**Background**

A maker of electric drives supplies builders of packaging and assembly machines from its catalogue. They need a compact servo motor with a planetary gearbox for indexing tables and feed rollers. Their controls are already set for a 7:1 reduction.

**Goals**

- Motor: 0.57 kW at 6,000 /min. Output: 857 /min, 6.1 N m rated, 29 N m peak.
- Output shaft load: 2,700 N across at mid-length, or 2,400 N along it toward the motor.
- Backlash at the output: 5 arcmin at most.
- The position is known after any time without power, over at least 500 output turns, in steps finer than 1 arcsecond at the output.
- The position sensor can be exchanged on the machine without setting the motor's commutation again.
- Routine service needs no lubrication and no replacement parts.
- The power cable can leave to either side or toward the output.

**Constraints**

- Output shaft 16 k6 x 28, key 5 x 5 x 25, end thread M5.
- The unit hangs from its output flange alone: pilot 60 g6, 18 long; four M5 socket screws on a 68 mm circle.
- Supply: three phases at 277 V through an M23 plug. Data at 100 Mbit/s and 24 V through a sealed RJ45 plug.
- At most 360 mm long, 90 wide and 130 high, with connectors capped as delivered; at most 5.5 kg.
- IP65, in air from -15 to 40 C, without a fan.
- 5,000 units a year.
- The maker's gear shop cuts straight teeth only, and cannot grind tooth flanks.

**Design reasoning**

## What the loads ask

With 97 % assumed for the gearing, the motor must give 6.1 / (7 x 0.97) = 0.9 N m rated and 4.3 N m peak. At 6,000 /min, 0.9 N m is 565 W.

The side load is harder on the structure than the torque. It acts 14 mm in front of the shaft's shoulder and well outside the bearings. Every newton reaches the machine through one flange, and the motor hangs behind it.

## Main choices

| Choice | Alternative | At the brief's limits | Taken |
|---|---|---|---|
| Gear stages | two | a second set of gears, and 29 / (7 x 0.97²) = 4.4 N m from the motor | one |
| Ring gear | separate ring, pressed in | 2.1 mm of radius for two walls | cut in the housing |
| Output bearings | ball bearings 6005, same 25 x 47 | about 400 h at full side load | tapered rollers 32005 |
| Magnets | ferrite, about a third of the flux | core grows from 53 to about 170 mm; unit about 440 long | neodymium |
| Turn counting | electronic, with a battery | the cell has to be replaced | gears and magnets |
| Sensor mounting | disc on the motor shaft | disc and reading gap set again at each exchange | module with its own bearings |

## A ring gear inside the screw circle

M5 heads are 8.5 mm wide. On a 68 mm circle they leave a neck of at most 59.5 mm. The neck is 58, stepping to 59, and the ring gear's tooth roots stand at 55.25. The stage that fits inside has module 0.5, with 18, 45 and 108 teeth, so 1 + 108 / 18 = 7.

Three planets on a radius of 15.75 mm share the peak: 29 / (3 x 0.01575) = 614 N a pin, half from each mesh. Over 14 mm of width the contact stress is about 880 MPa at the sun and 360 MPa at the ring. Sun and planets are therefore case-hardened, while the ring stays in the tempered housing. The neck's wall is thinnest, 1.25 mm, at the relief groove in front of the ring.

Each mesh has 0.012 mm of backlash. At the carrier this is 0.012 / 15.75 = 2.6 arcmin, and 0.005 mm of needle play adds 1.1.

## Carrying the side load

The output shaft and planet cage are one piece, with a tapered bearing at each end. The roller angle puts the pressure centres about 41 mm apart, the front one 37.5 mm behind the load. The front bearing takes 2,700 x 78.5 / 41 = 5.2 kN and the rear one 2.5 kN. With a catalogue rating of about 27 kN, the front bearing lasts about 4,800 h at 857 /min under the full load.

The shaft's weakest section is the end of the keyway, 12 mm from the load: 32.4 N m over 323 mm³ is 100 MPa. Peak torque adds 40 MPa of shear. With a notch factor of 2.5 on both, 2.5 x √(100² + 3 x 40²) = 304 MPa, against about 500 in reversed bending for tempered 42CrMo4.

A push toward the motor goes through the rear bearing and its shim into the input housing. Eight M3 screws hold that housing. At about 2 kN each they clamp with 16 kN against 2.4.

## Joining motor and gearbox

The sun is pressed into a hub with its own ball bearing. A clamp ring with one M5 screw closes the hub's slit sleeve on the plain 14 mm motor shaft. At 5 kN of screw tension it holds roughly 0.12 x 2 x 5,000 x 0.007 = 8.4 N m, against 4.3. The screw is reached through a plug in the adapter's side. The seal on the 25 mm hub runs at 7.9 m/s, so the shaft seals are FKM. Their three seats must be hardened, which isn't specified yet.

## The motor

The rotor is 28 mm over its magnets and 53 long. Peak torque asks 4.3 N m / (π/2 x 28² x 53 mm³) = 66 kPa of the air gap, and rated torque 14. Nine teeth with one coil each face six poles. The two magnet rows stand 10 degrees apart, half the 20-degree cogging period, so their main cogging cancels.

The winding is estimated at 39 V per 1,000 /min. That is 234 V at full speed and leaves 43 V of the supply.

The stator is shrunk into an extruded aluminium shell, which carries its heat outward. At stall the frame would burn a hand, so the warning label carries the hot-surface sign: a yellow triangle of 24 mm a side, with openings through which the label's black shows as the sign's bar and waves. The manual must tell the machine's builder to guard the frame wherever hands can reach it. Tie screws clamp the shell between the front frame and the rear shield. The flange shield is a separate casting, so the magnetised rotor goes in after the frame is tied together, already held in its front bearing.

## Knowing the position without a battery

A glass disc gives 20 bits a turn. Six steps of 4:1 count 4⁶ = 4,096 motor turns, or 585 at the output. Three magnets on the wheels' arbors face Hall chips on the board, not yet modelled.

The sensor is a self-contained module. Its bellows coupling has a single rib and goes home at one angle only, which keeps the commutation.

## Pieces at 5,000 a year

| Pieces | Material | Process | What it asks of the shape |
|---|---|---|---|
| Gear housing | 42CrMo4 | forged, turned, milled, gear-shaped, ground | 3 mm relief groove before the teeth |
| Output shaft with cage | 42CrMo4 | forged, turned, milled, ground | windows open outward |
| Planets, sun | 16MnCr5 | turned, hobbed, case-hardened | straight teeth; only bore and seat ground |
| Hub, clamp ring | 42CrMo4 | turned, slit | balance holes in the ring |
| Input housing, motor shaft | C45 | turned, ground | housing seats ground in one holding |
| Adapter; stator shell | 6061-T6; 6063-T6 | extruded, sawn, machined | constant section |
| Shields, front frame, encoder housing and support | A380 | die-cast, machined | draft; stock on machined faces |
| Laminations | M400-50A | stamped, bonded | one notch or tab for angle |
| End insulators; gear tray and cover | PBT-GF30 V0; PBT-GF30 | moulded | draft |
| Counting wheels | acetal | moulded | parting on the wheel's face |
| Slot films, labels, warning sign | PET | die-cut; liners then folded | flat blanks |
| Encoder shaft | stainless 303 | turned, hobbed | pinion at the free end |
| Keeper; balancing rings | DC01; 6061-T6 | stamped; turned | plain rings |
| Encoder board; caps | FR4; TPE | etched; moulded | caps stretch over their seats |

Bearings, seals, screws, magnets, wire, coupling, optics and connectors are bought.

## Leads and plugs

Three 0.75 mm² leads run from terminal pins on the winding, through a grommet that grips them, to the M23 pins. An earth lead joins them from the rear shield. At 2.1 A they carry 2.8 A/mm². The connector swivels 270 degrees, and the grommet keeps the twist off the terminals. The winding's temperature sensor has an in-line plug, so the encoder module comes off by itself.

## Assembly and exchange

1. Wind and impregnate the stator, then drop the hot shell on to its ledge.
2. Build and balance the rotor.
3. Tie rear shield, shell and front frame together, then add rotor and flange shield.
4. Fit the power connector and the encoder module.
5. Close the gearbox with a shim chosen from 0.3 to 1.3 mm, and fill it with 20 ml of oil.
6. Join the gearbox to the motor, tighten the clamp and four M6 screws, and fit the plug.

To exchange the encoder, undo four M4 screws, draw the module back and part the sensor plug.

## Check against the brief

| Target | Verdict |
|---|---|
| 7:1, 857 /min | ratio met; speed to be tested, 234 of 277 V estimated |
| 0.57 kW; 6.1 and 29 N m | to be tested; 39 V per 1,000 /min gives 0.645 N m/A, so 4.9 N m at 7.6 A before saturation, against 4.3 |
| 2,700 N across, 2,400 N along | to be tested; stresses and clamping calculated above |
| Backlash 5 arcmin | to be tested; 3.7 at drawn sizes leaves 0.006 mm for tolerances, still to be summed |
| 500 turns, 1 arcsecond | 585 turns met; steps of 0.18 arcsecond, reading to be tested |
| Sensor exchange | four screws, one angle; commutation error between modules to be tested |
| No routine service | not shown; no battery, but oil life, seal wear and bearing hours to be proved |
| Cable directions | met, the 270-degree swivel reaches both sides and forward |
| Machine and plug interfaces | met, 16 k6 x 28, 60 g6 x 18, M5 holes on 68 mm; 100 Mbit/s to be tested |
| 360 x 90 x 130 mm | met; 325 x 81 x 116 |
| 5.5 kg | to be weighed; 5 kg estimated |
| 5,000 a year; straight, unground teeth | capacity to be confirmed; teeth met |
| IP65; -15 to 40 C without a fan | to be tested; frame estimated at 95 C at stall |

Four further points remain:

- **Gear accuracy.** Tooth flanks are not ground after hardening, and straight teeth run louder than helical ones. A planet may stand 0.016 mm off before a mesh closes. Its location errors come to 0.012 as a root sum of squares but 0.024 if all add up, so every gearbox must be checked for free turning. Before release, closer pin holes, spigot and seats must bring that total below 0.016, with room for the teeth's own errors.
- **Bearing life.** The 4,800 h under constant full side load suits intermittent duty better than continuous running, and preload shortens it. The buyer must still name hours and duty; more may need a stronger bearing.
- **Cable to the rear.** The power connector also turns rearward, but its plug would then meet the signal plug.
- **Slot insulation.** The polyester film's ageing at winding temperature has to be tested.

design.py (build123d, millimetres) builds the pieces and their assembly, and ends with product, the parts list, where each made piece names the folder of its shop programs. Its other words: bodies: what moves as one, the first standing still; joins: how the copies of a body hold; joints: a tree, each at 0 in the pose drawn; loose: taken away before the rest moves; couples: gears, screws, belts and cables; cables: drawn only; order: each copy with the way it comes from, and how far; show: about six seconds of the product at work; stands: false if it is held, hung or bolted down; mounted: what a wall, door or bench holds; planet: wheels on a carrier; in_place: wound, tied or threaded where it sits; yearly: how many are made in a year; spec: the ratings, loads, sizes and flows of such a product; drives: what moves each axis; tools: tool points with their payload; tolerances: datums, sizes and fits that matter, by piece. Part 1 of 4:

FILE: design.py
"""Synchronous servo motor, frame 72, with a one-stage planetary gearbox of 7:1 and a multiturn encoder.

Round pieces are built along their own z, which points from the output to the encoder; their X is the product's y, their Y is up.
Names that end in _X are stations along the product, from the motor's flange face. Turned outlines are (diameter, z) corners.
"""

import math

from build123d import *


def C(size):
    return "chamfer", size


def R(radius):
    return "round", radius


def polar(radius, angle):
    return radius * math.cos(math.radians(angle)), radius * math.sin(math.radians(angle))


def quartered(x, y):
    return [(x, y), (-y, x), (-x, -y), (y, -x)]


def slope(length, angle):
    return length * math.tan(math.radians(angle))


# ---- General
AXIS_HEIGHT = 36.7
SPIGOT_PLAY, BEARING_GRIP, GLUE_GAP = 0.03, 0.01, 0.02  # off a spigot, on a bearing's seat (k5), and in a bonded seat
CLEAR = 110  # a turned diameter that passes outside every casting
STOCK = 0.5  # on the machined faces of die castings
DRAFT_OUT, DRAFT_IN, SHUT_OFF = 1.2, 2, 3
CLEARANCE_HOLE = {2.5: 2.7, 3: 3.4, 4: 4.5, 5: 5.5, 6: 6.6}
CORED_HOLE, CORED_TAP_HOLE = {5: 5.1, 6: 6.1}, {4: 3, 5: 3.9}
TAP_DRILL = {2.5: 2.05, 3: 2.5, 4: 3.3, 5: 4.2, 6: 5, 10: 9}
CAP_HEAD = {2.5: (4.5, 2), 3: (5.5, 2.5), 4: (7, 3), 5: (8.5, 4), 6: (10, 5)}  # head diameter, key
SEAL_WASHER, WASHER_SEAT_D = (3.2, 6, 0.5), 6.5  # under the M3 screws that pass a sealed wall
RING_GROOVE = {1: (0.78, 1.3), 1.5: (1.17, 2)}  # O-ring cord: depth from the bore, width

# ---- Planetary stage: 1 + 108 / 18 = 7
MODULE, PRESSURE_ANGLE, BACKLASH = 0.5, 20, 0.012  # in each mesh: 2.6 arcmin at the output, and 3.7 with the needles' play
SUN_TEETH, PLANET_TEETH, RING_TEETH, PLANETS = 18, 45, 108, 3
RATIO = 1 + RING_TEETH / SUN_TEETH
ORBIT = MODULE * (SUN_TEETH + PLANET_TEETH) / 2
RING_TIP_D, RING_ROOT_D = MODULE * (RING_TEETH - 1.6), MODULE * (RING_TEETH + 2.5)
PIN_D, PIN_HOLE_D, PIN_LENGTH, NEEDLE_D, NEEDLE_LENGTH, NEEDLE_PLAY = 6, 5.98, 26, 2, 13, 0.005  # K 6 x 10 x 13 on an h5 pin, in a G6 bore
PLANET_X, PLANET_WIDTH, PLANET_BORE = -73, 14, PIN_D + 2 * NEEDLE_D + NEEDLE_PLAY
THRUST_D, THRUST_T = 12, 0.5
TAPER_BORE, TAPER_D, TAPER_WIDTH, CUP_WIDTH = 25, 47, 15, 11.5  # ISO 355, 32005 X
CUP_SHOULDER_D, CAGE_ROOM = 40, 3  # what its cage needs behind the cup
FRONT_CUP_X, REAR_CUP_X, SHIM_T, CUP_SEAT_D = -102, -38, 1, TAPER_D - 0.03  # the front cup is pressed in; the rear one slides in H6, so that its shim can be changed
OUTPUT_SEAL, INPUT_SEAL, MOTOR_SEAL = (22, 42, 7), (25, 40, 5), (17, 28, 5)  # DIN 3760: shaft, bore, width
INPUT_BEARING, FRONT_BEARING, REAR_BEARING, ENCODER_BEARING = (20, 37, 9, 25.5), (17, 35, 10, 22.8), (12, 28, 8, 17.1), (6, 12, 4, 7.7)  # bore, outside, width, inner ring

# ---- Gear housing, from the face of the output flange
HOUSING_X, HOUSING_LENGTH = -94, 54
PILOT_D, PILOT_LENGTH = 60, 18  # 60 g6; masked when the housing is painted
OUT_FLANGE, OUT_FLANGE_T, OUT_FLANGE_R, OUT_CIRCLE, OUT_HOLE = 62, 6, 6, 68, 5.5
NECK_D, BAND_D, BAND_Z, CONE_Z, BARREL_Z, BARREL_D = 58, 59, 24.5, 38.5, 45.5, 68
HOUSING_BORE, RING_Z, RING_WIDTH, RING_RELIEF = 56, 20.5, 15.5, (55.5, 17.5, 3)
OUTPUT_SEAL_Z, FILL_Z = -10.5, 9.4
RAMP_LENGTH, RAMP_ANGLE = 1.7, 20  # leads the O-ring into the bore, ISO 3601-2
HOUSING_SCREWS = [screw for angle in (12, 30) for screw in quartered(*polar(31, angle))]
HOUSING_THREAD, HOUSING_DRILL = 5.5, 6.6
HOUSING_OUTSIDE = [(PILOT_D, -PILOT_LENGTH, C(0.8)), (PILOT_D, 0), (CLEAR, 0), (CLEAR, OUT_FLANGE_T), (NECK_D, OUT_FLANGE_T, R(0.8)), (NECK_D, BAND_Z - 1), (BAND_D, BAND_Z),
                   (BAND_D, CONE_Z, R(8)), (BARREL_D, BARREL_Z), (BARREL_D, HOUSING_LENGTH, C(0.2))]
HOUSING_INSIDE = [(OUTPUT_SEAL[1], -PILOT_LENGTH, C(0.5)), (OUTPUT_SEAL[1], OUTPUT_SEAL_Z), (CUP_SHOULDER_D, OUTPUT_SEAL_Z), (CUP_SHOULDER_D, FRONT_CUP_X - HOUSING_X), (CUP_SEAT_D, FRONT_CUP_X - HOUSING_X),
                  (CUP_SEAT_D, 4), (48, 5), (48, 12.2), (52, 12.2), (52, RING_RELIEF[1]), (RING_TIP_D, RING_RELIEF[1]), (RING_TIP_D, RING_Z + RING_WIDTH, C(0.3)), (HOUSING_BORE, RING_Z + RING_WIDTH),
                  (HOUSING_BORE, HOUSING_LENGTH - RAMP_LENGTH), (HOUSING_BORE + 2 * slope(RAMP_LENGTH, RAMP_ANGLE), HOUSING_LENGTH)]

# ---- Output shaft with its planet cage, from the shaft's shoulder
SHAFT_X, SHAFT_D, SHAFT_LENGTH = -114, 16, 28  # 16 k6
KEY_WIDTH, KEY_LENGTH, KEY_Z, KEYWAY_WIDTH, KEYWAY_DEPTH, KEY_ANGLE = 5, 25, -14.5, 4.97, 3, 11  # DIN 6885 A, in a keyway 5 P9
END_THREAD, END_DRILL = 12.5, 17  # DIN 332 DR M5
CAGE_D, CAGE_FRONT, CAGE_REAR, CAGE_END, CAGE_BORE, CAGE_FLOOR = 50, 33, 61, 74, 18, 39.5
WINDOW_WIDTH, WINDOW_LENGTH, WINDOW_R, WINDOW_FLOOR = 27.4, PLANET_WIDTH + 2 * THRUST_T + 0.2, 3.2, 4
WINDOW_Z = PLANET_X + PLANET_WIDTH / 2 - SHAFT_X
CONE_SEAT_D, CONE_SEAT_Z, PIN_HOLE_DEPTH = TAPER_BORE + 0.015, FRONT_CUP_X - SHAFT_X, PIN_LENGTH + 0.7  # m5
SHAFT_OUTSIDE = [(SHAFT_D, -SHAFT_LENGTH, C(0.6)), (SHAFT_D, 0, R(0.6)), (OUTPUT_SEAL[0], 0, C(0.8)), (OUTPUT_SEAL[0], CONE_SEAT_Z, R(0.6)), (CONE_SEAT_D, CONE_SEAT_Z, C(0.5)),
                 (CONE_SEAT_D, CONE_SEAT_Z + TAPER_WIDTH, R(0.5)), (32, CONE_SEAT_Z + TAPER_WIDTH, C(0.3)), (32, CAGE_FRONT, R(2)), (CAGE_D, CAGE_FRONT, C(0.5)), (CAGE_D, CAGE_REAR, C(0.5)),
                 (CONE_SEAT_D, CAGE_REAR, R(0.5)), (CONE_SEAT_D, CAGE_END, C(0.5))]
SHAFT_INSIDE = [(0, -SHAFT_LENGTH), (0, CAGE_FLOOR), (CAGE_BORE, CAGE_FLOOR), (CAGE_BORE, CAGE_END, C(0.5))]

# ---- Sun gear, input hub and clamp ring
SUN_X, SUN_WIDTH, SUN_NECK_D, SUN_SEAT_D, SUN_SEAT_LENGTH, SUN_PRESS = PLANET_X - 0.5, PLANET_WIDTH + 1, 7.5, 9, 15, 0.03
HUB_X, HUB_LENGTH, HUB_NOSE_D, SLEEVE_D, SLEEVE_Z, SLIT, SLIT_Z = -47, 41.5, 16, 16, 30, 1, 30.5
MOTOR_END_D, MOTOR_END_LENGTH, HUB_BORE = 14, 30, 14.03  # 14 k6, plain, in F7
INPUT_BEARING_X = -34
SUN_TIP_D, PLANET_TIP_D = MODULE * (SUN_TEETH + 2), MODULE * (PLANET_TEETH + 2)
SUN_SHANK = [(SUN_NECK_D, SUN_WIDTH, R(0.8)), (SUN_NECK_D, HUB_X - SUN_X - 1.5), (SUN_SEAT_D + SUN_PRESS, HUB_X - SUN_X), (SUN_SEAT_D + SUN_PRESS, HUB_X - SUN_X + SUN_SEAT_LENGTH, C(0.6))]
SUN_OUTSIDE = [(SUN_TIP_D, 0, C(0.3)), (SUN_TIP_D, SUN_WIDTH), *SUN_SHANK]
PLANET_OUTSIDE = [(PLANET_TIP_D, 0, C(0.3)), (PLANET_TIP_D, PLANET_WIDTH, C(0.3))]
PLANET_INSIDE = [(PLANET_BORE, 0, C(0.3)), (PLANET_BORE, PLANET_WIDTH, C(0.3))]
HUB_SEAT_D, HUB_BEARING_Z = INPUT_BEARING[0] + BEARING_GRIP, INPUT_BEARING_X - HUB_X
HUB_CLIP = (19, HUB_BEARING_Z - 1.3, 1.3)  # DIN 471, 20 x 1.2
HUB_OUTSIDE = [(HUB_NOSE_D, 0, C(0.5)), (HUB_NOSE_D, 10), (HUB_SEAT_D, 10, C(0.5)), (HUB_SEAT_D, HUB_BEARING_Z + INPUT_BEARING[2]), (INPUT_SEAL[0], HUB_BEARING_Z + INPUT_BEARING[2]),
               (INPUT_SEAL[0], SLEEVE_Z, C(0.3)), (SLEEVE_D - 0.02, SLEEVE_Z), (SLEEVE_D - 0.02, HUB_LENGTH, C(0.3))]
HUB_INSIDE = [(SUN_SEAT_D, 0, C(0.4)), (SUN_SEAT_D, SUN_SEAT_LENGTH), (7, SUN_SEAT_LENGTH), (7, 16.5), (HUB_BORE, 16.5), (HUB_BORE, HUB_LENGTH, C(0.3))]
CLAMP_D, CLAMP_WIDTH, CLAMP_SLIT, CLAMP_OFFSET, CLAMP_SEAT, CLAMP_HOLE_D, CLAMP_COUNTERBORE = 34, 11, 1.5, 11.7, 5.5, 5.3, 9
BALANCE_HOLE_D, BALANCE_HOLES = 4.3, [polar(13, angle) for angle in (90, 134)]  # make up for the 30 g mm that slit, counterbore and screw leave
CLAMP_X = HUB_X + SLEEVE_Z
CLAMP_OUTSIDE = [(CLAMP_D, 0, C(0.3)), (CLAMP_D, CLAMP_WIDTH, C(0.3))]
CLAMP_INSIDE = [(SLEEVE_D, 0, C(0.5)), (SLEEVE_D, CLAMP_WIDTH, C(0.5))]

# ---- Input housing, from its seam with the gear housing
INPUT_X, INPUT_LENGTH = HOUSING_X + HOUSING_LENGTH, 12
INPUT_SPIGOT, INPUT_SPIGOT_D, INPUT_END, ADAPTER_BORE = 10, HOUSING_BORE - 0.01, 22.6, 48  # the close spigot centres carrier and sun in the ring gear
INPUT_BEARING_Z, INPUT_SEAL_Z, SHIM_Z = INPUT_BEARING_X - INPUT_X, INPUT_END - INPUT_SEAL[2], REAR_CUP_X + SHIM_T - INPUT_X
INPUT_LIP_Z = REAR_CUP_X + CAGE_ROOM - INPUT_X
INPUT_CLIP = (39, INPUT_BEARING_Z + INPUT_BEARING[2], 1.6)  # DIN 472, 37 x 1.5
INPUT_RINGS = [(HOUSING_BORE, -5, 1.5), (ADAPTER_BORE, 16, 1.5)]  # bore, z of the groove, cord
INPUT_OUTSIDE = [(INPUT_SPIGOT_D, -INPUT_SPIGOT, C(0.6)), (INPUT_SPIGOT_D, 0), (BARREL_D, 0, C(0.2)), (BARREL_D, INPUT_LENGTH, C(0.4)),
                 (ADAPTER_BORE - SPIGOT_PLAY, INPUT_LENGTH), (ADAPTER_BORE - SPIGOT_PLAY, INPUT_END, C(0.6))]
INPUT_INSIDE = [(TAPER_D, -INPUT_SPIGOT, C(0.5)), (TAPER_D, SHIM_Z), (CUP_SHOULDER_D, SHIM_Z), (CUP_SHOULDER_D, INPUT_LIP_Z), (33, INPUT_LIP_Z), (33, INPUT_BEARING_Z),
                (INPUT_BEARING[1], INPUT_BEARING_Z), (INPUT_BEARING[1], INPUT_SEAL_Z, C(0.3)), (INPUT_SEAL[1], INPUT_SEAL_Z), (INPUT_SEAL[1], INPUT_END, C(0.5))]
HOUSING_SCREW_HOLE = 3.3

# ---- Adapter, from its face to the motor
ADAPTER, ADAPTER_CORNER, ADAPTER_T, ADAPTER_LENGTH = 70, 7, 26, -(INPUT_X + INPUT_LENGTH)
MOTOR_PILOT_D, MOTOR_PILOT_LENGTH, MOTOR_CIRCLE, PILOT_BORE = 60, 2.5, 75, 60.04  # IEC 60072 flange, 60 j6 in F7
MOTOR_SCREWS = quartered(*polar(MOTOR_CIRCLE / 2, 45))
ADAPTER_THREAD, ADAPTER_DRILL, ADAPTER_SEAT = 14, 17, 15
PLUG_Z, PLUG_DROP, PLUG_RECESS_D, PLUG_RECESS, PLUG_RING = CLAMP_X + CLAMP_WIDTH / 2, 11, 15, 4.7, (10.2, 13.5, 1)  # DIN 908, M10 x 1
ADAPTER_OUTSIDE = [(BARREL_D, -ADAPTER_LENGTH, C(0.4)), (BARREL_D, -ADAPTER_T), (CLEAR, -ADAPTER_T), (CLEAR, 0)]
ADAPTER_INSIDE = [(ADAPTER_BORE, -ADAPTER_LENGTH, C(0.8)), (ADAPTER_BORE, -3), (PILOT_BORE, -3), (PILOT_BORE, 0, C(0.4))]

# ---- Motor frame
FRAME, SCOOP, SCOOP_R, SCOOP_EDGE = 72, 22, 10, 2  # square, distance of the corner scoops from the middle, their radii
HEAD_GROOVE_R = 5.8  # deepens the scoops for the flange screws
TIE_SCREWS, FRAME_SCREWS = quartered(-14.6, 31), quartered(17, 30.8)
POCKET_WIDTH, SIDE_RECESS_WIDTH, SIDE_RECESS_FLOOR = 9.2, 26, 34
FRAME_X, SHELL_X, SHIELD_X, ENCODER_X, END_X = 20.5, 41, 103, 143, 183
FRAME_BORE, SHELL_BORE, SPIGOT_LENGTH = 55, 60, 3.3

# ---- Flange shield, from the flange's face
FLANGE, FLANGE_T, FLANGE_CORNER_R, FLANGE_POCKET = 70.8, 8, 12, 7
FRONT_BEARING_X, MOTOR_SEAL_X = 9, 0.5
KEEPER_X, KEEPER_D, KEEPER_BORE, KEEPER_T, KEEPER_SEAT = FRONT_BEARING_X + FRONT_BEARING[2], 49, 30, 3, 3
KEEPER_SCREWS = quartered(*polar(20.7, 45))
FLANGE_END = FRAME_X + SPIGOT_LENGTH
FLANGE_RING = (FRAME_BORE, FRAME_X + 0.9, 1)
FLANGE_OUTSIDE = [(MOTOR_PILOT_D, -MOTOR_PILOT_LENGTH, C(0.4)), (MOTOR_PILOT_D, 0), (CLEAR, 0), (CLEAR, FRAME_X), (FRAME_BORE - SPIGOT_PLAY, FRAME_X),
                  (FRAME_BORE - SPIGOT_PLAY, FLANGE_END, C(0.3))]
FLANGE_INSIDE = [(MOTOR_SEAL[1], -MOTOR_PILOT_LENGTH, C(0.5)), (MOTOR_SEAL[1], MOTOR_SEAL_X + MOTOR_SEAL[2]), (24, MOTOR_SEAL_X + MOTOR_SEAL[2]), (24, 7), (31, 7), (31, FRONT_BEARING_X),
                 (FRONT_BEARING[1], FRONT_BEARING_X), (FRONT_BEARING[1], KEEPER_X, C(0.4)), (50, KEEPER_X), (50, FLANGE_END)]
FLANGE_CORE = [(27.2, -MOTOR_PILOT_LENGTH - STOCK), (26.4, 5), (22.8, 5), (23.2, 7.5), (30, 7.5), (30.2, 9.5), (33.4, 9.5), (34.3, KEEPER_X + STOCK), (48.8, KEEPER_X + STOCK), (49.3, FLANGE_END + STOCK)]

# ---- Front frame, from its seam with the flange shield
FRAME_LENGTH, FRAME_PARTING, FRAME_TAPER, TIE_POCKET, GROOVE_END = SHELL_X - FRAME_X, 18.5, 2.5, 8.5, 17.5
FRAME_THREAD, FRAME_DRILL = 13, 15.5
FRAME_RING = (SHELL_BORE, FRAME_LENGTH + 0.9, 1)
FRAME_OUTSIDE = [(CLEAR, 0), (CLEAR, FRAME_LENGTH), (SHELL_BORE - SPIGOT_PLAY, FRAME_LENGTH), (SHELL_BORE - SPIGOT_PLAY, FRAME_LENGTH + SPIGOT_LENGTH, C(0.3))]
FRAME_INSIDE = [(FRAME_BORE, 0, C(0.4)), (FRAME_BORE, 4.5), (50, 4.5), (50, FRAME_LENGTH + SPIGOT_LENGTH)]
FRAME_CORE = [(54.2, -STOCK), (53.7, 3), (55.4, FRAME_LENGTH + SPIGOT_LENGTH + STOCK)]

# ---- Stator shell and labels
SHELL_LENGTH = SHIELD_X - SHELL_X
SHELL_OUTSIDE = [(CLEAR, 0), (CLEAR, SHELL_LENGTH)]
LEDGE_D, LEDGE_Z, LEDGE_WIDTH = 58.6, 4.5, 0.4  # the stator's stop
SHELL_INSIDE = [(SHELL_BORE, 0, C(0.4)), (SHELL_BORE, LEDGE_Z - LEDGE_WIDTH - (SHELL_BORE - LEDGE_D) / 2), (LEDGE_D, LEDGE_Z - LEDGE_WIDTH), (LEDGE_D, LEDGE_Z), (SHELL_BORE, LEDGE_Z),
                (SHELL_BORE, SHELL_LENGTH, C(0.4))]
FILM_T, LABEL_R = 0.15, 1.5
NAMEPLATE, NAMEPLATE_X = (39, 27), 64
WARNING, WARNING_X = (28, 27), 128
SIGN_SIDE, SIGN_R = 24, 1.5  # the hot-surface sign on the warning label
WORKS_LABEL, WORKS_LABEL_X, WORKS_LABEL_DROP = (30, 20), 62, 8

# ---- Stator: nine slots, one coil of 77 turns on each tooth
SHEET_T, CORE_LENGTH = 0.5, 53  # stacked to height, within half a sheet; 1.2 stays free before the rear spigot
SHEETS = round(CORE_LENGTH / SHEET_T)
CORE_X = SHELL_X + LEDGE_Z
CORE_D, STATOR_BORE, SLOTS = SHELL_BORE + 0.08, 29.5, 9
TOOTH_WIDTH, SLOT_MOUTH, SLOT_NECK, SLOT_TOP, SLOT_FLOOR, SLOT_R = 5.6, 2.4, 15.7, 16.7, 25.5, 1.25
FIRST_TOOTH, INDEX_TOOTH, INDEX_D = 50, 1, 2  # the notch behind the top tooth sets the stack to the shell's screw holes in the shrinking jig
LINER_T, LINER_R, LINER_LAP = 0.25, 0.5, 0.3  # its flaps cover the tips of the teeth and stand past them: over 3 from a coil to bare iron
STRIP_T, WEDGE_RADIUS, WEDGE_WIDTH = 0.5, 16.7, 5  # a wedge shuts each slot, and a separator stands between its two phases
INSULATOR_T, INSULATOR_HEIGHT, INSULATOR_D, INSULATOR_WALL = 3, 9, 54.4, 1.2  # 3 of creepage from the coils' heads to the stack
LIP_RADIUS, LIP_HEIGHT = 16.3, 7.5
POST_RADIUS, POST_D, POST_HEIGHT, TERMINAL_D, TERMINAL_HOLE_D, TERMINAL_LENGTH, TERMINAL_DEPTH = 25.5, 3.2, 12, 1.2, 1.3, 7, 3
SHROUD_BORE, SHROUD_T, SHROUD_Z, SHROUD_LENGTH = 54.3, 0.19, 4.4, 14.6  # makes the way through air from the terminals to the shield over 3
COIL_INNER, COIL_OUTER, COIL_HEAD = (17.2, 10.8), (23.8, 15.4), 4  # (radius, width) at both ends of the tooth; a lane of 1.6 stays for the winding needle
SEPARATOR = (SLOT_FLOOR - LINER_T - WEDGE_RADIUS - STRIP_T, CORE_LENGTH + 2 * (INSULATOR_T + COIL_HEAD))
WEDGE = (WEDGE_WIDTH, CORE_LENGTH + 2 * INSULATOR_T)
SLEEVED_D, LINK_RADIUS, LINK_PITCH = 1.2, 23.2, 1.4  # the links between coils are sleeved, and laced to the posts, each phase on a level of its own

# ---- Rotor: six poles
POLES, MAGNET_ARC, MAGNETS_A_POLE = 6, 53, 2
STAGGER = 360 / math.lcm(SLOTS, POLES) / MAGNETS_A_POLE  # the two packs stand half a period of cogging apart; the magnets' arc cancels its second harmonic
PACK_LENGTH, PACK_SHEETS = CORE_LENGTH / MAGNETS_A_POLE, SHEETS // MAGNETS_A_POLE
ROTOR_CORE_D, ROTOR_SEAT_D, MAGNET_D, BANDAGE_D, RIB_WIDTH, RIB_HEIGHT = 23, 15, 28, 28.5, 1.2, 0.8
TAB_WIDTH, TAB_RADIUS, TAB_GROOVE, TAB_GROOVE_FLOOR = 2.96, 6.9, 3, 6.8  # keys the packs to the shaft
BALANCE_D, BALANCE_T = 27.5, 4  # a ring at each end closes the packs, and is drilled to bring the finished rotor to G2.5
REAR_BEARING_X, STUB_X, ROTOR_END_X, STUB_D, FLAT_DEPTH = 122, 130.5, 136.5, 8, 0.5  # the flat for the coupling lies in line with the groove, and so with the poles
FRONT_SEAT_D, REAR_SEAT_D, CORE_SEAT_D = FRONT_BEARING[0] + BEARING_GRIP, REAR_BEARING[0] + BEARING_GRIP, ROTOR_SEAT_D + 0.04
CORE_SEAT_END = CORE_X + CORE_LENGTH + BALANCE_T + 1
ROTOR_CLIP = (16.2, FRONT_BEARING_X - 1.1, 1.1)  # DIN 471, 17 x 1
ROTOR_OUTSIDE = [(MOTOR_END_D, -MOTOR_END_LENGTH, C(0.6)), (MOTOR_END_D, 0, R(0.6)), (FRONT_SEAT_D, 0, C(0.5)), (FRONT_SEAT_D, KEEPER_X), (20, KEEPER_X), (20, 24), (18, 26), (18, CORE_X - BALANCE_T),
                 (CORE_SEAT_D, CORE_X - BALANCE_T), (CORE_SEAT_D, CORE_SEAT_END), (14.6, CORE_SEAT_END + 1.5), (14.6, REAR_BEARING_X), (REAR_SEAT_D, REAR_BEARING_X),
                 (REAR_SEAT_D, STUB_X, C(0.4)), (STUB_D, STUB_X), (STUB_D, ROTOR_END_X, C(0.4))]
BALANCE_OUTSIDE = [(BALANCE_D, 0, C(0.3)), (BALANCE_D, BALANCE_T, C(0.3))]
BALANCE_INSIDE = [(ROTOR_SEAT_D, 0, C(0.4)), (ROTOR_SEAT_D, BALANCE_T, C(0.4))]

# ---- Rear shield, from its seam with the shell
SHIELD_LENGTH, SHIELD_SCOOPED, SHIELD_PARTING, SHIELD_CORNER_R = ENCODER_X - SHIELD_X, 21, 34.5, 14
SHIELD_WIDTH = FRAME + 2 * slope(SHIELD_PARTING, DRAFT_OUT)
LIFT_HOLES, LIFT_HOLE_D, LIFT_HOLE_DEPTH = [polar(40.5, 135), polar(40.5, 315)], 6.5, 8
PAD_Z, PAD, PAD_R, PAD_HEIGHT = 17.5, 31, 3.2, 35.7
PAD_THREAD, PAD_DRILL, SHIELD_THROAT = 5.8, 7, 20
LEAD_HOLE_D, SENSOR_HOLE, SENSOR_HOLE_D, EARTH_SCREW = 16, polar(22, 200), 5, polar(22, 135)
WALL_Z, WALL_T, BEARING_HUB_D, WAVE_ROOM, ENCODER_BORE = 27, 3.5, 34, 1, 66
REAR_BEARING_Z = REAR_BEARING_X - SHIELD_X
TIE_THREAD, TIE_DRILL, MODULE_THREAD, MODULE_DRILL = 17.5, 20, 9.5, 12
MODULE_SCREWS = [polar(37, angle) for angle in (39, 141, 219, 321)]
SHIELD_RING = (SHELL_BORE, -2.2, 1)
SHIELD_OUTSIDE = [(SHELL_BORE - SPIGOT_PLAY, -SPIGOT_LENGTH, C(0.3)), (SHELL_BORE - SPIGOT_PLAY, 0), (CLEAR, 0), (CLEAR, SHIELD_LENGTH)]
SHIELD_SEAT = [(REAR_BEARING[1] + 0.01, REAR_BEARING_Z - 1, C(0.4)), (REAR_BEARING[1] + 0.01, REAR_BEARING_Z + REAR_BEARING[2] + WAVE_ROOM)]
SHIELD_INSIDE = [(40, -SPIGOT_LENGTH), (40, REAR_BEARING_Z - 1), *SHIELD_SEAT, (SHIELD_THROAT, SHIELD_SEAT[1][1]), (SHIELD_THROAT, 36), (ENCODER_BORE, 36), (ENCODER_BORE, SHIELD_LENGTH, C(0.4))]

# ---- Power connector: M23, angled, swivelling; along its own X from the middle of its flange
CONNECTOR_FLANGE, CONNECTOR_FLANGE_T, CONNECTOR_HOLES = 25.7, 5, 19.8
NECK_HEIGHT, ELBOW_D, ELBOW_HEIGHT, BARREL_OD, BARREL_FLAT, BARREL_FRONT, BARREL_BACK = 9, 23.6, 28.8, 26, 11, 22.5, 14
M23_D, M23_END, LID_SCREW_X, CONNECTOR_ANGLE = 23, 38.5, -10.4, -84.5  # M23 x 1
CATCH_X, CATCH, NECK_LUG_ANGLE, NECK_LUG = 10.2, (5.5, BARREL_OD + 0.8, 8), 160, (2.6, 4.5)
CONTACTS, CONTACT_CIRCLE, CONTACT_D, INSERT_D, INSERT_FROM, INSERT_TO = 6, 11, 2, 19, 17, 27
CONTACT_LENGTH, CRIMP_D, CRIMP_LENGTH, CONTACT_GRIP = 21, 2.8, 3, 0.06  # the crimp barrel stops on the insert's back
LEAD_D, LEAD_LANES, LEAD_GRIP_T = 1.8, [(0.5, 3), (0, 0), (0.5, -3), (3.5, 0)], 4  # U, V, W and earth
POWER_CAP_D, POWER_CAP_LENGTH, GRIP_D, GRIP_LENGTH, FLUTES = 25.6, 20, 29, 4.5, 30
POWER_CAP_BORE, SIGNAL_CAP_GRIP = (M23_D - 0.55, M23_D - 0.2), 0.3  # both caps stretch over their seats
POWER_CAP_END = BARREL_FRONT + 0.3 + POWER_CAP_LENGTH

# ---- Encoder housing, from its seam with the rear shield
ENCODER_LENGTH, ENCODER_FLANGE, ENCODER_FLANGE_T, NOTCH_WIDTH, NOTCH_Z = END_X - ENCODER_X, 73, 10, 7.8, 4
RIB_D, CROWN_D, CROWN_WIDTH, FLUTE_FLOOR, FLUTE_WIDTH = 71.2, 69.2, 43, 33, 8
FLUTE_ANGLES = (0, 39, 141, 180, 219, 321)
LAND_WIDTH, LAND_END, LAND_RISE, LAND_R = 34, 30, 0.25, 2
SOCKET_Z, SOCKET_LEAN, SOCKET_TOP, SOCKET_PAD = 28.5, 10, 44.8, 36
LATCH_WIDTH, LATCH_DEPTH, LATCH_Z, LATCH_LAND, LATCH_ANGLE = 2.6, 1, -6.8, 0.8, 30  # the hood of a sealed plug snaps under two lugs
COLLAR_SEAL_Z, COLLAR_SEAL_T, COLLAR_GROOVE, COLLAR_SEAL_PROUD = -3, 1.4, 0.9, 0.3  # and seals on a ring above them
JACK, JACK_DEPTH = (13.4, 16), 16.8  # RJ45, IEC 60603-7
ROOM_D, END_WALL, SUPPORT_SEAT_D, SUPPORT_Z, BOSS_WIDTH = 60.6, 3, 61.5, 7, 6.4
BOSS_RADIUS, BOSS_ANGLES, SUPPORT_THREAD, SUPPORT_DRILL = 27.5, (0, 120, 240), 8, 10
SUPPORT_SCREWS = [polar(BOSS_RADIUS, angle) for angle in BOSS_ANGLES]
ENCODER_RING = (ENCODER_BORE, -2.2, 1)
ENCODER_OUTSIDE = [(ENCODER_BORE - SPIGOT_PLAY, -SPIGOT_LENGTH, C(0.3)), (ENCODER_BORE - SPIGOT_PLAY, 0), (CLEAR, 0), (CLEAR, ENCODER_LENGTH + 5)]
ENCODER_INSIDE = [(SUPPORT_SEAT_D, -SPIGOT_LENGTH, C(0.3)), (SUPPORT_SEAT_D, SUPPORT_Z), (0, SUPPORT_Z), (0, ENCODER_LENGTH + 5)]
SIGNAL_CAP, SIGNAL_CAP_TOP, SIGNAL_CAP_HEIGHT, SIGNAL_CAP_WALL, SIGNAL_CAP_LIP, EAR = (24, 30.6), 47.3, 14.8, 2.4, 1.5, (27.4, 6)

# ---- Encoder: code disc for 20 bits a turn, and six steps of 4:1 that count 4,096 turns
COUPLING_D, COUPLING_HUB_D, COUPLING_HUB, BELLOWS, BELLOWS_FOLDS, BELLOWS_LENGTH = 17, 14, 4, (11, 15), 4, 4.2  # fitted 0.6 shorter than free, which seats the cone
PLUG_CONE_D, PLUG_CONE, PLUG_TAPER, PLUG_RIB, PLUG_GAP = 11.4, 3, 7, (7.2, 3), 0.4  # a single rib: it goes home at one angle only
BELLOWS_X = STUB_X + COUPLING_HUB + PLUG_CONE + 2 * PLUG_GAP
COUPLING_SCREWS = [(STUB_X + COUPLING_HUB / 2, STUB_D / 2 - FLAT_DEPTH), (BELLOWS_X + BELLOWS_LENGTH + COUPLING_HUB / 2, ENCODER_BEARING[0] / 2 - FLAT_DEPTH)]  # station, radius of the flat
SET_SCREW_D, SET_SCREW_LENGTH = 2.5, 3
SUPPORT_X, SUPPORT_D, SUPPORT_T, SUPPORT_HUB_D, SUPPORT_HUB, SUPPORT_POST_D, SUPPORT_POST = ENCODER_X + SUPPORT_Z, 61.3, 3, 16.5, 7, 5.6, 12
BOARD_SCREW_RADIUS, FIRST_BOARD_SCREW = 22, 30
BOARD_SCREWS = [polar(BOARD_SCREW_RADIUS, FIRST_BOARD_SCREW + 120 * k) for k in range(3)]
BOARD_THREAD, BOARD_DRILL, SUPPORT_THROAT = 7.2, 9, 10.4
LAMP, LAMP_D, LAMP_HOLE_D, LAMP_LEADS, WIRE_HOLE, WIRE_HOLE_D = polar(12.5, 90), 4.7, 4.8, 3, polar(22, 200), 7
LENS_D, LENS_T, LENS_R, LENS_SEAT_D, LENS_Z, LENS_BOSS_D, LENS_BOSS = 6, 2.2, 4.6, 6.1, 5.4, 9, 6.2  # the lamp's emitter lies at its focus
OPTO_CHIP, RETICLE, READING_GAP = (5, 5, 0.9), (4.4, 4.4, 1.3), 0.3  # in light that is parallel within a degree, a period of 0.153 blurs by 0.005
SPACER_D, SPACER_T = 7.6, 1  # between the inner rings; a wave washer spreads the outer ones
SUPPORT_SEAT = 2 * ENCODER_BEARING[2] + SPACER_T
ENCODER_BEARING_X = [SUPPORT_X + SUPPORT_HUB - SUPPORT_SEAT, SUPPORT_X + SUPPORT_HUB - ENCODER_BEARING[2]]
ENCODER_SHAFT_X, ENCODER_FLAT = BELLOWS_X + BELLOWS_LENGTH, COUPLING_HUB
DISC_D, DISC_BORE, DISC_T, DISC_PLAY = 30, 8, 1, 0.2  # the play lets its track be centred to 0.003 on the running spindle, with its zero at the flat, before the glue is cured
BOARD_X, BOARD_D, BOARD_T, BOARD_FLAT, BOARD_BORE, BOARD_NOTCH = SUPPORT_X + SUPPORT_POST, 56, 1.6, 25.5, 6, 8.6
DISC_X = BOARD_X - OPTO_CHIP[2] - RETICLE[2] - READING_GAP - DISC_T
SENSOR_PLUG, LAMP_PLUG, LINK_ANGLE = (-22.5, -1), (-5, 21), 315  # the board's three headers
LINK_PLUG = polar(23, LINK_ANGLE)
SENSOR_SOCKET, SENSOR_PLUG_BODY, INLINE_ANGLE = (4.3, 7, 3.4), (3.2, 4.2, 2.4), 270  # in line, so that the module comes off by itself
FINE_MODULE, PINION_TEETH, WHEEL_TEETH, PINION_SHIFT, FINE_BACKLASH = 0.3, 12, 48, 0.3, 0.06
WHEEL_T, PINION_T, WHEEL_STEP, WHEEL_COUNT, FIRST_WHEEL = 0.8, 1.5, 1.3, 6, 30  # each is pressed to its height against a jig's stop
WHEEL_GAP, ARBOR_FLOAT = WHEEL_STEP - WHEEL_T, 0.2
WHEEL_ORBIT = FINE_MODULE * (PINION_TEETH + WHEEL_TEETH) / 2
ARBOR_D, ARBOR_LENGTH, KNURL_D, KNURL_FROM, KNURL_TO, PIVOT_D, PIVOT_DEPTH = 1, 13, 1.03, 3, 11.9, 1.08, 0.9
COUNT_MAGNET_D, COUNT_MAGNET_T = 6, 1.5  # 45 mT at the Hall chips
GEAR_CASE_D, GEAR_CASE_WALL, GEAR_CASE_DEPTH, GEAR_CASE_TOP, TRAY_T, TRAY_STEP, TRAY_LEG, LUG_D = 37, 1.2, 11.9, 1.6, 1.2, 0.5, 1.2, 6
TRAY_HOLE_D = 2.6  # close on the screws, which centre the counting train
TRAY_X = BOARD_X + BOARD_T + TRAY_LEG + TRAY_T
ARBOR_X, COUNT_MAGNET_X = TRAY_X + TRAY_STEP - PIVOT_DEPTH + ARBOR_FLOAT / 2, TRAY_X + TRAY_STEP + 0.3
WHEEL_X = COUNT_MAGNET_X + COUNT_MAGNET_T + WHEEL_GAP
PINION_TIP_D = FINE_MODULE * (PINION_TEETH + 2 + 2 * PINION_SHIFT)
PINION_Z, ENCODER_SHAFT_LENGTH, DISC_Z = WHEEL_X - 0.5 - ENCODER_SHAFT_X, WHEEL_X + WHEEL_T - ENCODER_SHAFT_X, DISC_X - ENCODER_SHAFT_X
ENCODER_SEAT_D, SUPPORT_BORE = ENCODER_BEARING[0] - GLUE_GAP, ENCODER_BEARING[1] + GLUE_GAP
ENCODER_SHAFT_OUTSIDE = [(ENCODER_SEAT_D, 0, C(0.4)), (ENCODER_SEAT_D, DISC_Z - 1.5), (SPACER_D, DISC_Z - 1.5), (SPACER_D, DISC_Z - 1), (14, DISC_Z - 1), (14, DISC_Z),
                         (DISC_BORE - DISC_PLAY, DISC_Z), (DISC_BORE - DISC_PLAY, DISC_Z + 1.4, C(0.3)), (2.9, DISC_Z + 1.4), (2.9, PINION_Z - 0.8), (PINION_TIP_D, PINION_Z), (PINION_TIP_D, ENCODER_SHAFT_LENGTH)]


# ---------------------------------------------------------------- sketches and features that many pieces share


def broken(corners):
    """A closed outline with its chamfers and rounds laid in: (diameter, z, radius of the arc that leads there, index of its corner)."""
    points = [Vector(corner[0] / 2, corner[1]) for corner in corners]
    laid = []
    for k, (corner, here) in enumerate(zip(corners, points)):
        if len(corner) == 2:
            laid.append((corner[0], corner[1], 0, k))
            continue
        kind, size = corner[2]
        back, ahead = (points[k - 1] - here).normalized(), (points[(k + 1) % len(points)] - here).normalized()
        reach = size if kind == "chamfer" else size / math.tan(math.acos(back.dot(ahead)) / 2)
        start, end = here + back * reach, here + ahead * reach
        laid += [(2 * start.X, start.Y, 0, k), (2 * end.X, end.Y, math.copysign(size, back.cross(ahead).Z) * (kind == "round"), k)]
    return laid


def half_section(outside, inside=None):
    """The half section between two outlines that both run from front to rear; with one outline it reaches the axis."""
    laid = broken(outside + (inside or [(0, outside[0][1]), (0, outside[-1][1])])[::-1])
    with BuildSketch(Plane.XZ) as sketch:
        with BuildLine():
            for (d0, z0, *_), (d1, z1, radius, _) in zip(laid, laid[1:] + laid[:1]):
                if radius:
                    RadiusArc((d0 / 2, z0), (d1 / 2, z1), radius)
                elif math.dist((d0, z0), (d1, z1)) > 1e-6:
                    Line((d0 / 2, z0), (d1 / 2, z1))
        make_face()
    return sketch.sketch


def ring_section(bore, outside, z, width):
    return half_section([(outside, z), (outside, z + width)], [(bore, z), (bore, z + width)])


def ring_groove(bore, z, cord):
    """Floor diameter, z and width of an O-ring's groove in a spigot."""
    return bore - 2 * RING_GROOVE[cord][0], z, RING_GROOVE[cord][1]


def groove_section(floor, z, width, inside=False):
    return ring_section(floor - 6, floor, z, width) if inside else ring_section(floor, floor + 6, z, width)


def blind_hole(d, depth, drill=None, drill_depth=None):
    """A hole along -z with its drill's point: plain, or tapped to depth and drilled on to drill_depth."""
    drill, drill_depth = drill or d, drill_depth or depth
    with BuildPart() as hole:
        revolve(half_section([(0, -drill_depth - slope(drill / 2, 20)), (drill, -drill_depth), (drill, -depth), (d, -depth), (d, 0)], [(0, -drill_depth), (0, 0)]), Axis.Z)
    return hole.part


def tapped(size, depth, drill_depth):
    return blind_hole(size, depth, TAP_DRILL[size], drill_depth)


def rear_face(z):
    return Plane.XY.offset(z)


def front_face(z):
    return Plane(origin=(0, 0, z), x_dir=(1, 0, 0), z_dir=(0, 0, -1))


def from_front(points, z):
    return [Location((x, y, z), (180, 0, 0)) for x, y in points]


def from_rear(points, z):
    return [Location((x, y, z)) for x, y in points]


def tooth_flank(module, teeth, thinner, shift, root_d, tip_d):
    """Three points of an involute flank, from root to tip: (radius, degrees from the tooth's middle)."""
    pitch = module * teeth / 2
    base = pitch * math.cos(math.radians(PRESSURE_ANGLE))

    def involute(radius):
        angle = math.acos(min(base / radius, 1))
        return math.tan(angle) - angle

    half = (math.pi * module / 2 + 2 * slope(shift * module, PRESSURE_ANGLE) - thinner) / (2 * pitch) + involute(pitch)
    foot = max(base, root_d / 2)
    return [(radius, math.degrees(half - involute(radius))) for radius in (foot, 0.55 * foot + 0.45 * tip_d / 2, tip_d / 2)]


def gear_outline(module, teeth, thinner, shift=0, root_d=None, tip_d=None):
    """Involute teeth, the first on +X."""
    root_d, tip_d = root_d or module * (teeth - 2.5 + 2 * shift), tip_d or module * (teeth + 2 + 2 * shift)
    flank = tooth_flank(module, teeth, thinner, shift, root_d, tip_d)
    foot, step, edges = flank[0][1], 360 / teeth, []
    for k in range(teeth):
        rising, falling = [polar(r, k * step - a) for r, a in flank], [polar(r, k * step + a) for r, a in flank[::-1]]
        gap = [falling[-1], polar(root_d / 2, k * step + foot), polar(root_d / 2, (k + 1) * step - foot), polar(flank[0][0], (k + 1) * step - foot)]
        edges += [Edge.make_three_point_arc(*rising), Edge.make_line(rising[-1], falling[0]), Edge.make_three_point_arc(*falling)]
        edges += [Edge.make_line(a, b) for a, b in zip(gap, gap[1:]) if math.dist(a, b) > 1e-6]
    return Face(Wire(edges))


def scooped_square(grow=0):
    """The motor's section: a square with its corners scooped out for the flange screws."""
    with BuildSketch() as sketch:
        Rectangle(FRAME + 2 * grow, FRAME + 2 * grow)
        with Locations(*quartered(SCOOP + FRAME / 2, SCOOP + FRAME / 2)):
            RectangleRounded(FRAME - 2 * grow, FRAME - 2 * grow, SCOOP_R - grow, mode=Mode.SUBTRACT)
        fillet([v for v in sketch.vertices() if max(abs(v.X), abs(v.Y)) > FRAME / 2 + grow - 0.01], SCOOP_EDGE + grow)
    return sketch.sketch


def cut_square(width, corner):
    with BuildSketch() as sketch:
        Rectangle(width, width)
        chamfer(sketch.vertices(), corner)
    return sketch.sketch


def open_slot(at, heading, width):
    """A round-ended slot that runs out of the piece from a point."""
    with BuildSketch() as sketch:
        with Locations(Location(at, heading) * Pos(8, 0)):
            SlotCenterToCenter(16, width)
    return sketch.sketch


def drafted(sketch, z, length, angle):
    """A sketch at z drawn along z, either way, with draft: a positive angle narrows it, a negative one widens it."""
    with BuildPart() as body:
        for face in sketch.faces():
            face = Pos(0, 0, z) * (face if face.normal_at().Z * length > 0 else -face)
            extrude(face, amount=abs(length), taper=angle)
    return body.part


def cone_section(d, z, length, angle):
    """A round boss or core pin of diameter d at z, which narrows along its length."""
    ends = [(d, z), (d - 2 * slope(abs(length), angle), z + length)]
    return half_section(ends if length > 0 else ends[::-1])


def pin(d, z, length, angle):
    with BuildPart() as body:
        revolve(cone_section(d, z, length, angle), Axis.Z)
    return body.part


# ---------------------------------------------------------------- gearbox


def make_gear_housing():
    with BuildPart() as part:
        with BuildSketch(rear_face(-PILOT_LENGTH)):
            RectangleRounded(OUT_FLANGE, OUT_FLANGE, OUT_FLANGE_R)
        extrude(amount=PILOT_LENGTH + BAND_Z)
        with BuildSketch(rear_face(BAND_Z)):
            Circle(BARREL_D)
        extrude(amount=HOUSING_LENGTH)
        revolve(half_section(HOUSING_OUTSIDE, HOUSING_INSIDE), Axis.Z, mode=Mode.INTERSECT)
        revolve(groove_section(*RING_RELIEF, inside=True), Axis.Z, mode=Mode.SUBTRACT)
        extrude(Pos(0, 0, RING_Z - 1) * gear_outline(MODULE, RING_TEETH, -BACKLASH / 2, 0, RING_TIP_D - 0.2, RING_ROOT_D), amount=RING_WIDTH + 2, dir=(0, 0, 1), mode=Mode.SUBTRACT)
        with Locations(*quartered(*polar(OUT_CIRCLE / 2, 45))):
            Cylinder(OUT_HOLE / 2, 2 * OUT_FLANGE_T + 2, mode=Mode.SUBTRACT)
        with Locations(*from_rear(HOUSING_SCREWS, HOUSING_LENGTH)):
            add(tapped(3, HOUSING_THREAD, HOUSING_DRILL), mode=Mode.SUBTRACT)
        with Locations(Location((0, -NECK_D / 2, FILL_Z), (90, 0, 0))):  # oil filler
            Cylinder(2.5, 16, mode=Mode.SUBTRACT)
    return part.part


def make_output_shaft():
    with BuildPart() as part:
        revolve(half_section(SHAFT_OUTSIDE, SHAFT_INSIDE), Axis.Z)
        for k in range(PLANETS):
            with BuildSketch(Plane.YZ.rotated((0, 0, 360 * k / PLANETS)).offset(WINDOW_FLOOR)):
                with Locations((0, WINDOW_Z)):
                    RectangleRounded(WINDOW_WIDTH, WINDOW_LENGTH, WINDOW_R)
            extrude(amount=CAGE_D, mode=Mode.SUBTRACT)
        with Locations(rear_face(CAGE_REAR)), PolarLocations(ORBIT, PLANETS):
            Hole(PIN_HOLE_D / 2, PIN_HOLE_DEPTH)
        with BuildSketch(Plane.YZ.offset(SHAFT_D / 2 - KEYWAY_DEPTH)):
            with Locations((0, KEY_Z)):
                SlotOverall(KEY_LENGTH, KEYWAY_WIDTH, rotation=90)
        extrude(amount=KEY_WIDTH, mode=Mode.SUBTRACT)
        with Locations(front_face(-SHAFT_LENGTH)):
            add(tapped(5, END_THREAD, END_DRILL), mode=Mode.SUBTRACT)
    return part.part


def make_planet():
    with BuildPart() as part:
        extrude(gear_outline(MODULE, PLANET_TEETH, BACKLASH / 2), amount=PLANET_WIDTH, dir=(0, 0, 1))
        revolve(half_section([(PLANET_TIP_D + 0.2, z, C(0.4)) for z in (0, PLANET_WIDTH)], PLANET_INSIDE), Axis.Z, mode=Mode.INTERSECT)
    return part.part


def make_sun_gear():
    with BuildPart() as part:
        extrude(gear_outline(MODULE, SUN_TEETH, BACKLASH / 2), amount=SUN_WIDTH, dir=(0, 0, 1))
        revolve(half_section([(SUN_TIP_D + 0.2, 0, C(0.4)), (SUN_TIP_D + 0.2, SUN_WIDTH)]), Axis.Z, mode=Mode.INTERSECT)
        revolve(half_section([(SUN_NECK_D, SUN_WIDTH), *SUN_SHANK[1:]]), Axis.Z)
    return part.part


def make_input_hub():
    with BuildPart() as part:
        revolve(half_section(HUB_OUTSIDE, HUB_INSIDE), Axis.Z)
        revolve(groove_section(*HUB_CLIP), Axis.Z, mode=Mode.SUBTRACT)
        with BuildSketch(rear_face(SLIT_Z)):
            Rectangle(SLIT, 2 * SLEEVE_D)
        extrude(amount=HUB_LENGTH, mode=Mode.SUBTRACT)
    return part.part

def make_clamp_ring():
    with BuildPart() as part:
        revolve(half_section(CLAMP_OUTSIDE, CLAMP_INSIDE), Axis.Z)
        with Locations((0, -CLAMP_D / 2, 0)):
            Box(CLAMP_SLIT, CLAMP_D, 3 * CLAMP_WIDTH, mode=Mode.SUBTRACT)
        for d, start in ((5, -CLAMP_D), (CLAMP_HOLE_D, 0), (CLAMP_COUNTERBORE, CLAMP_SEAT)):
            with BuildSketch(Plane.YZ.offset(start)):
                with Locations((-CLAMP_OFFSET, CLAMP_WIDTH / 2)):
                    Circle(d / 2)
            extrude(amount=CLAMP_D, mode=Mode.SUBTRACT)
        with Locations(*BALANCE_HOLES):
            Hole(BALANCE_HOLE_D / 2)
    return part.part


def make_input_housing():
    with BuildPart() as part:
        revolve(half_section(INPUT_OUTSIDE, INPUT_INSIDE), Axis.Z)
        for ring in INPUT_RINGS:
            revolve(groove_section(*ring_groove(*ring)), Axis.Z, mode=Mode.SUBTRACT)
        revolve(groove_section(*INPUT_CLIP, inside=True), Axis.Z, mode=Mode.SUBTRACT)
        with Locations(*HOUSING_SCREWS):
            Hole(HOUSING_SCREW_HOLE / 2)
    return part.part


def make_adapter():
    with BuildPart() as part:
        extrude(cut_square(ADAPTER, ADAPTER_CORNER), amount=-ADAPTER_LENGTH)
        revolve(half_section(ADAPTER_OUTSIDE, ADAPTER_INSIDE), Axis.Z, mode=Mode.INTERSECT)
        with Locations(*HOUSING_SCREWS):
            CounterBoreHole(HOUSING_SCREW_HOLE / 2, WASHER_SEAT_D / 2, ADAPTER_SEAT)
        with Locations(*MOTOR_SCREWS):
            add(tapped(6, ADAPTER_THREAD, ADAPTER_DRILL), mode=Mode.SUBTRACT)
        with Locations(Location((ADAPTER / 2, -PLUG_DROP, PLUG_Z), (0, 90, 0))):
            CounterBoreHole(5, PLUG_RECESS_D / 2, PLUG_RECESS, ADAPTER / 2)
    return part.part


# ---------------------------------------------------------------- motor housing


def side_recesses(z, length):
    """The shallow panels in both sides of the flange shield and the front frame, drawn from their closed end."""
    with BuildSketch() as sketch:
        with Locations((SIDE_RECESS_FLOOR + 5, 0), (-SIDE_RECESS_FLOOR - 5, 0)):
            RectangleRounded(10, SIDE_RECESS_WIDTH, 1)
    return drafted(sketch.sketch, z, length, -DRAFT_OUT)


def screw_pockets(screws, z, length):
    with BuildSketch() as sketch:
        for k, screw in enumerate(screws):
            add(open_slot(screw, 90 + 90 * k, POCKET_WIDTH))
    return drafted(sketch.sketch, z, length, -DRAFT_IN)


def flange_shield_casting():
    with BuildPart() as part:
        add(drafted(rounded_square(FLANGE, FLANGE_CORNER_R), FLANGE_T, -FLANGE_T - STOCK, 1.7))
        with BuildPart():
            add(drafted(scooped_square((FLANGE - FRAME) / 2), FLANGE_T, FRAME_X + STOCK - FLANGE_T, 1.35))
            with Locations(*MOTOR_SCREWS):
                add(pin(2 * HEAD_GROOVE_R, FLANGE_T, FRAME_X, -DRAFT_OUT), mode=Mode.SUBTRACT)
            add(side_recesses(FLANGE_T + 0.5, FRAME_X), mode=Mode.SUBTRACT)
        revolve(cone_section(MOTOR_PILOT_D + 1.2, -STOCK, -MOTOR_PILOT_LENGTH, 4), Axis.Z)
        revolve(cone_section(FRAME_BORE + 1.2, FRAME_X + STOCK, SPIGOT_LENGTH, 4), Axis.Z)
        add(screw_pockets(FRAME_SCREWS, FLANGE_POCKET, -FLANGE_T - MOTOR_PILOT_LENGTH), mode=Mode.SUBTRACT)
        revolve(half_section(FLANGE_CORE), Axis.Z, mode=Mode.SUBTRACT)
        with BuildSketch(mode=Mode.PRIVATE) as pockets:  # cored round the bearing seat and beside the scoops
            for k in range(4):
                SlotArc(Edge.make_three_point_arc(*(polar(25, 90 * k + a) for a in (-28, 0, 28))), 7.6)
        add(drafted(pockets.sketch, -MOTOR_PILOT_LENGTH - STOCK, KEEPER_X, DRAFT_IN), mode=Mode.SUBTRACT)
        revolve(half_section([(55.6, -MOTOR_PILOT_LENGTH - STOCK), (54.8, 4)], [(50, -MOTOR_PILOT_LENGTH - STOCK), (50.8, 4)]), Axis.Z, mode=Mode.SUBTRACT)
        with Locations(*quartered(-14.5, 31)):
            add(pin(4.8, -STOCK, 15, DRAFT_IN), mode=Mode.SUBTRACT)
        with Locations(*FRAME_SCREWS):
            add(pin(CORED_HOLE[5], FRAME_X + STOCK, FLANGE_POCKET - FRAME_X - STOCK, DRAFT_IN), mode=Mode.SUBTRACT)
        with Locations(*KEEPER_SCREWS):
            add(pin(CORED_HOLE[5], -MOTOR_PILOT_LENGTH - STOCK, MOTOR_PILOT_LENGTH + KEEPER_SEAT, 4), mode=Mode.SUBTRACT)
        with Locations(*MOTOR_SCREWS):
            add(pin(CORED_HOLE[6], -STOCK, FLANGE_T + STOCK, 3), mode=Mode.SUBTRACT)
    return part.part


def make_flange_shield():
    with BuildPart() as part:
        add(flange_shield_casting())
        revolve(half_section(FLANGE_OUTSIDE, FLANGE_INSIDE), Axis.Z, mode=Mode.INTERSECT)
        revolve(groove_section(*ring_groove(*FLANGE_RING)), Axis.Z, mode=Mode.SUBTRACT)
        with Locations(*MOTOR_SCREWS):
            Hole(CLEARANCE_HOLE[6] / 2)
        with Locations(*FRAME_SCREWS):
            Hole(CLEARANCE_HOLE[5] / 2)
        with Locations(*from_front(KEEPER_SCREWS, -MOTOR_PILOT_LENGTH)):
            CounterBoreHole(CLEARANCE_HOLE[3] / 2, WASHER_SEAT_D / 2, MOTOR_PILOT_LENGTH + KEEPER_SEAT)
    return part.part


def front_frame_casting():
    with BuildPart() as part:
        add(drafted(scooped_square(), FRAME_PARTING, -FRAME_PARTING - STOCK, FRAME_TAPER))
        add(drafted(scooped_square(), FRAME_PARTING, FRAME_LENGTH + STOCK - FRAME_PARTING, 4))
        revolve(cone_section(SHELL_BORE + 1.2, FRAME_LENGTH + STOCK, SPIGOT_LENGTH, 4), Axis.Z)
        with Locations(*MOTOR_SCREWS):
            add(pin(2 * HEAD_GROOVE_R - 0.2, GROOVE_END, -FRAME_LENGTH, -DRAFT_OUT), mode=Mode.SUBTRACT)
        add(side_recesses(TIE_POCKET - 0.2, -FRAME_LENGTH), mode=Mode.SUBTRACT)
        add(screw_pockets(TIE_SCREWS, TIE_POCKET, -TIE_POCKET - 1), mode=Mode.SUBTRACT)
        revolve(half_section(FRAME_CORE), Axis.Z, mode=Mode.SUBTRACT)
        with Locations(*TIE_SCREWS):
            add(pin(CORED_HOLE[5], FRAME_LENGTH + STOCK, TIE_POCKET - FRAME_LENGTH - STOCK, DRAFT_IN), mode=Mode.SUBTRACT)
        with Locations(*FRAME_SCREWS):
            add(pin(CORED_TAP_HOLE[5], -STOCK, 14, DRAFT_IN), mode=Mode.SUBTRACT)
        with BuildSketch(mode=Mode.PRIVATE) as pockets:  # cored in the four sides
            for ends in zip(quartered(2.5, 30.7), quartered(10.5, 30.7)):
                SlotCenterPoint(*ends, 3.2)
        add(drafted(pockets.sketch, -STOCK, 12.4, DRAFT_IN), mode=Mode.SUBTRACT)
    return part.part


def make_front_frame():
    with BuildPart() as part:
        add(front_frame_casting())
        revolve(half_section(FRAME_OUTSIDE, FRAME_INSIDE), Axis.Z, mode=Mode.INTERSECT)
        revolve(groove_section(*ring_groove(*FRAME_RING)), Axis.Z, mode=Mode.SUBTRACT)
        with Locations(*TIE_SCREWS):
            Hole(CLEARANCE_HOLE[5] / 2)
        with Locations(*from_front(FRAME_SCREWS, 0)):
            add(tapped(5, FRAME_THREAD, FRAME_DRILL), mode=Mode.SUBTRACT)
    return part.part


def make_stator_shell():
    with BuildPart() as part:
        extrude(scooped_square(), amount=SHELL_LENGTH)
        revolve(half_section(SHELL_OUTSIDE, SHELL_INSIDE), Axis.Z, mode=Mode.INTERSECT)
        with Locations(*TIE_SCREWS):
            Hole(CLEARANCE_HOLE[5] / 2)
    return part.part


def rounded_square(width, radius):
    with BuildSketch() as sketch:
        RectangleRounded(width, width, radius)
    return sketch.sketch


def shield_windows():
    """Eight cores reach through the bearing wall and thin the sides."""
    with BuildSketch() as windows:
        with PolarLocations(28.2, 4):
            RectangleRounded(6.2, 15.4, 2)
        with PolarLocations(28.7, 4, 45):
            RectangleRounded(5.6, 12, 2)
    return drafted(windows.sketch, WALL_Z + WALL_T + 2, -WALL_Z - 2, SHUT_OFF)
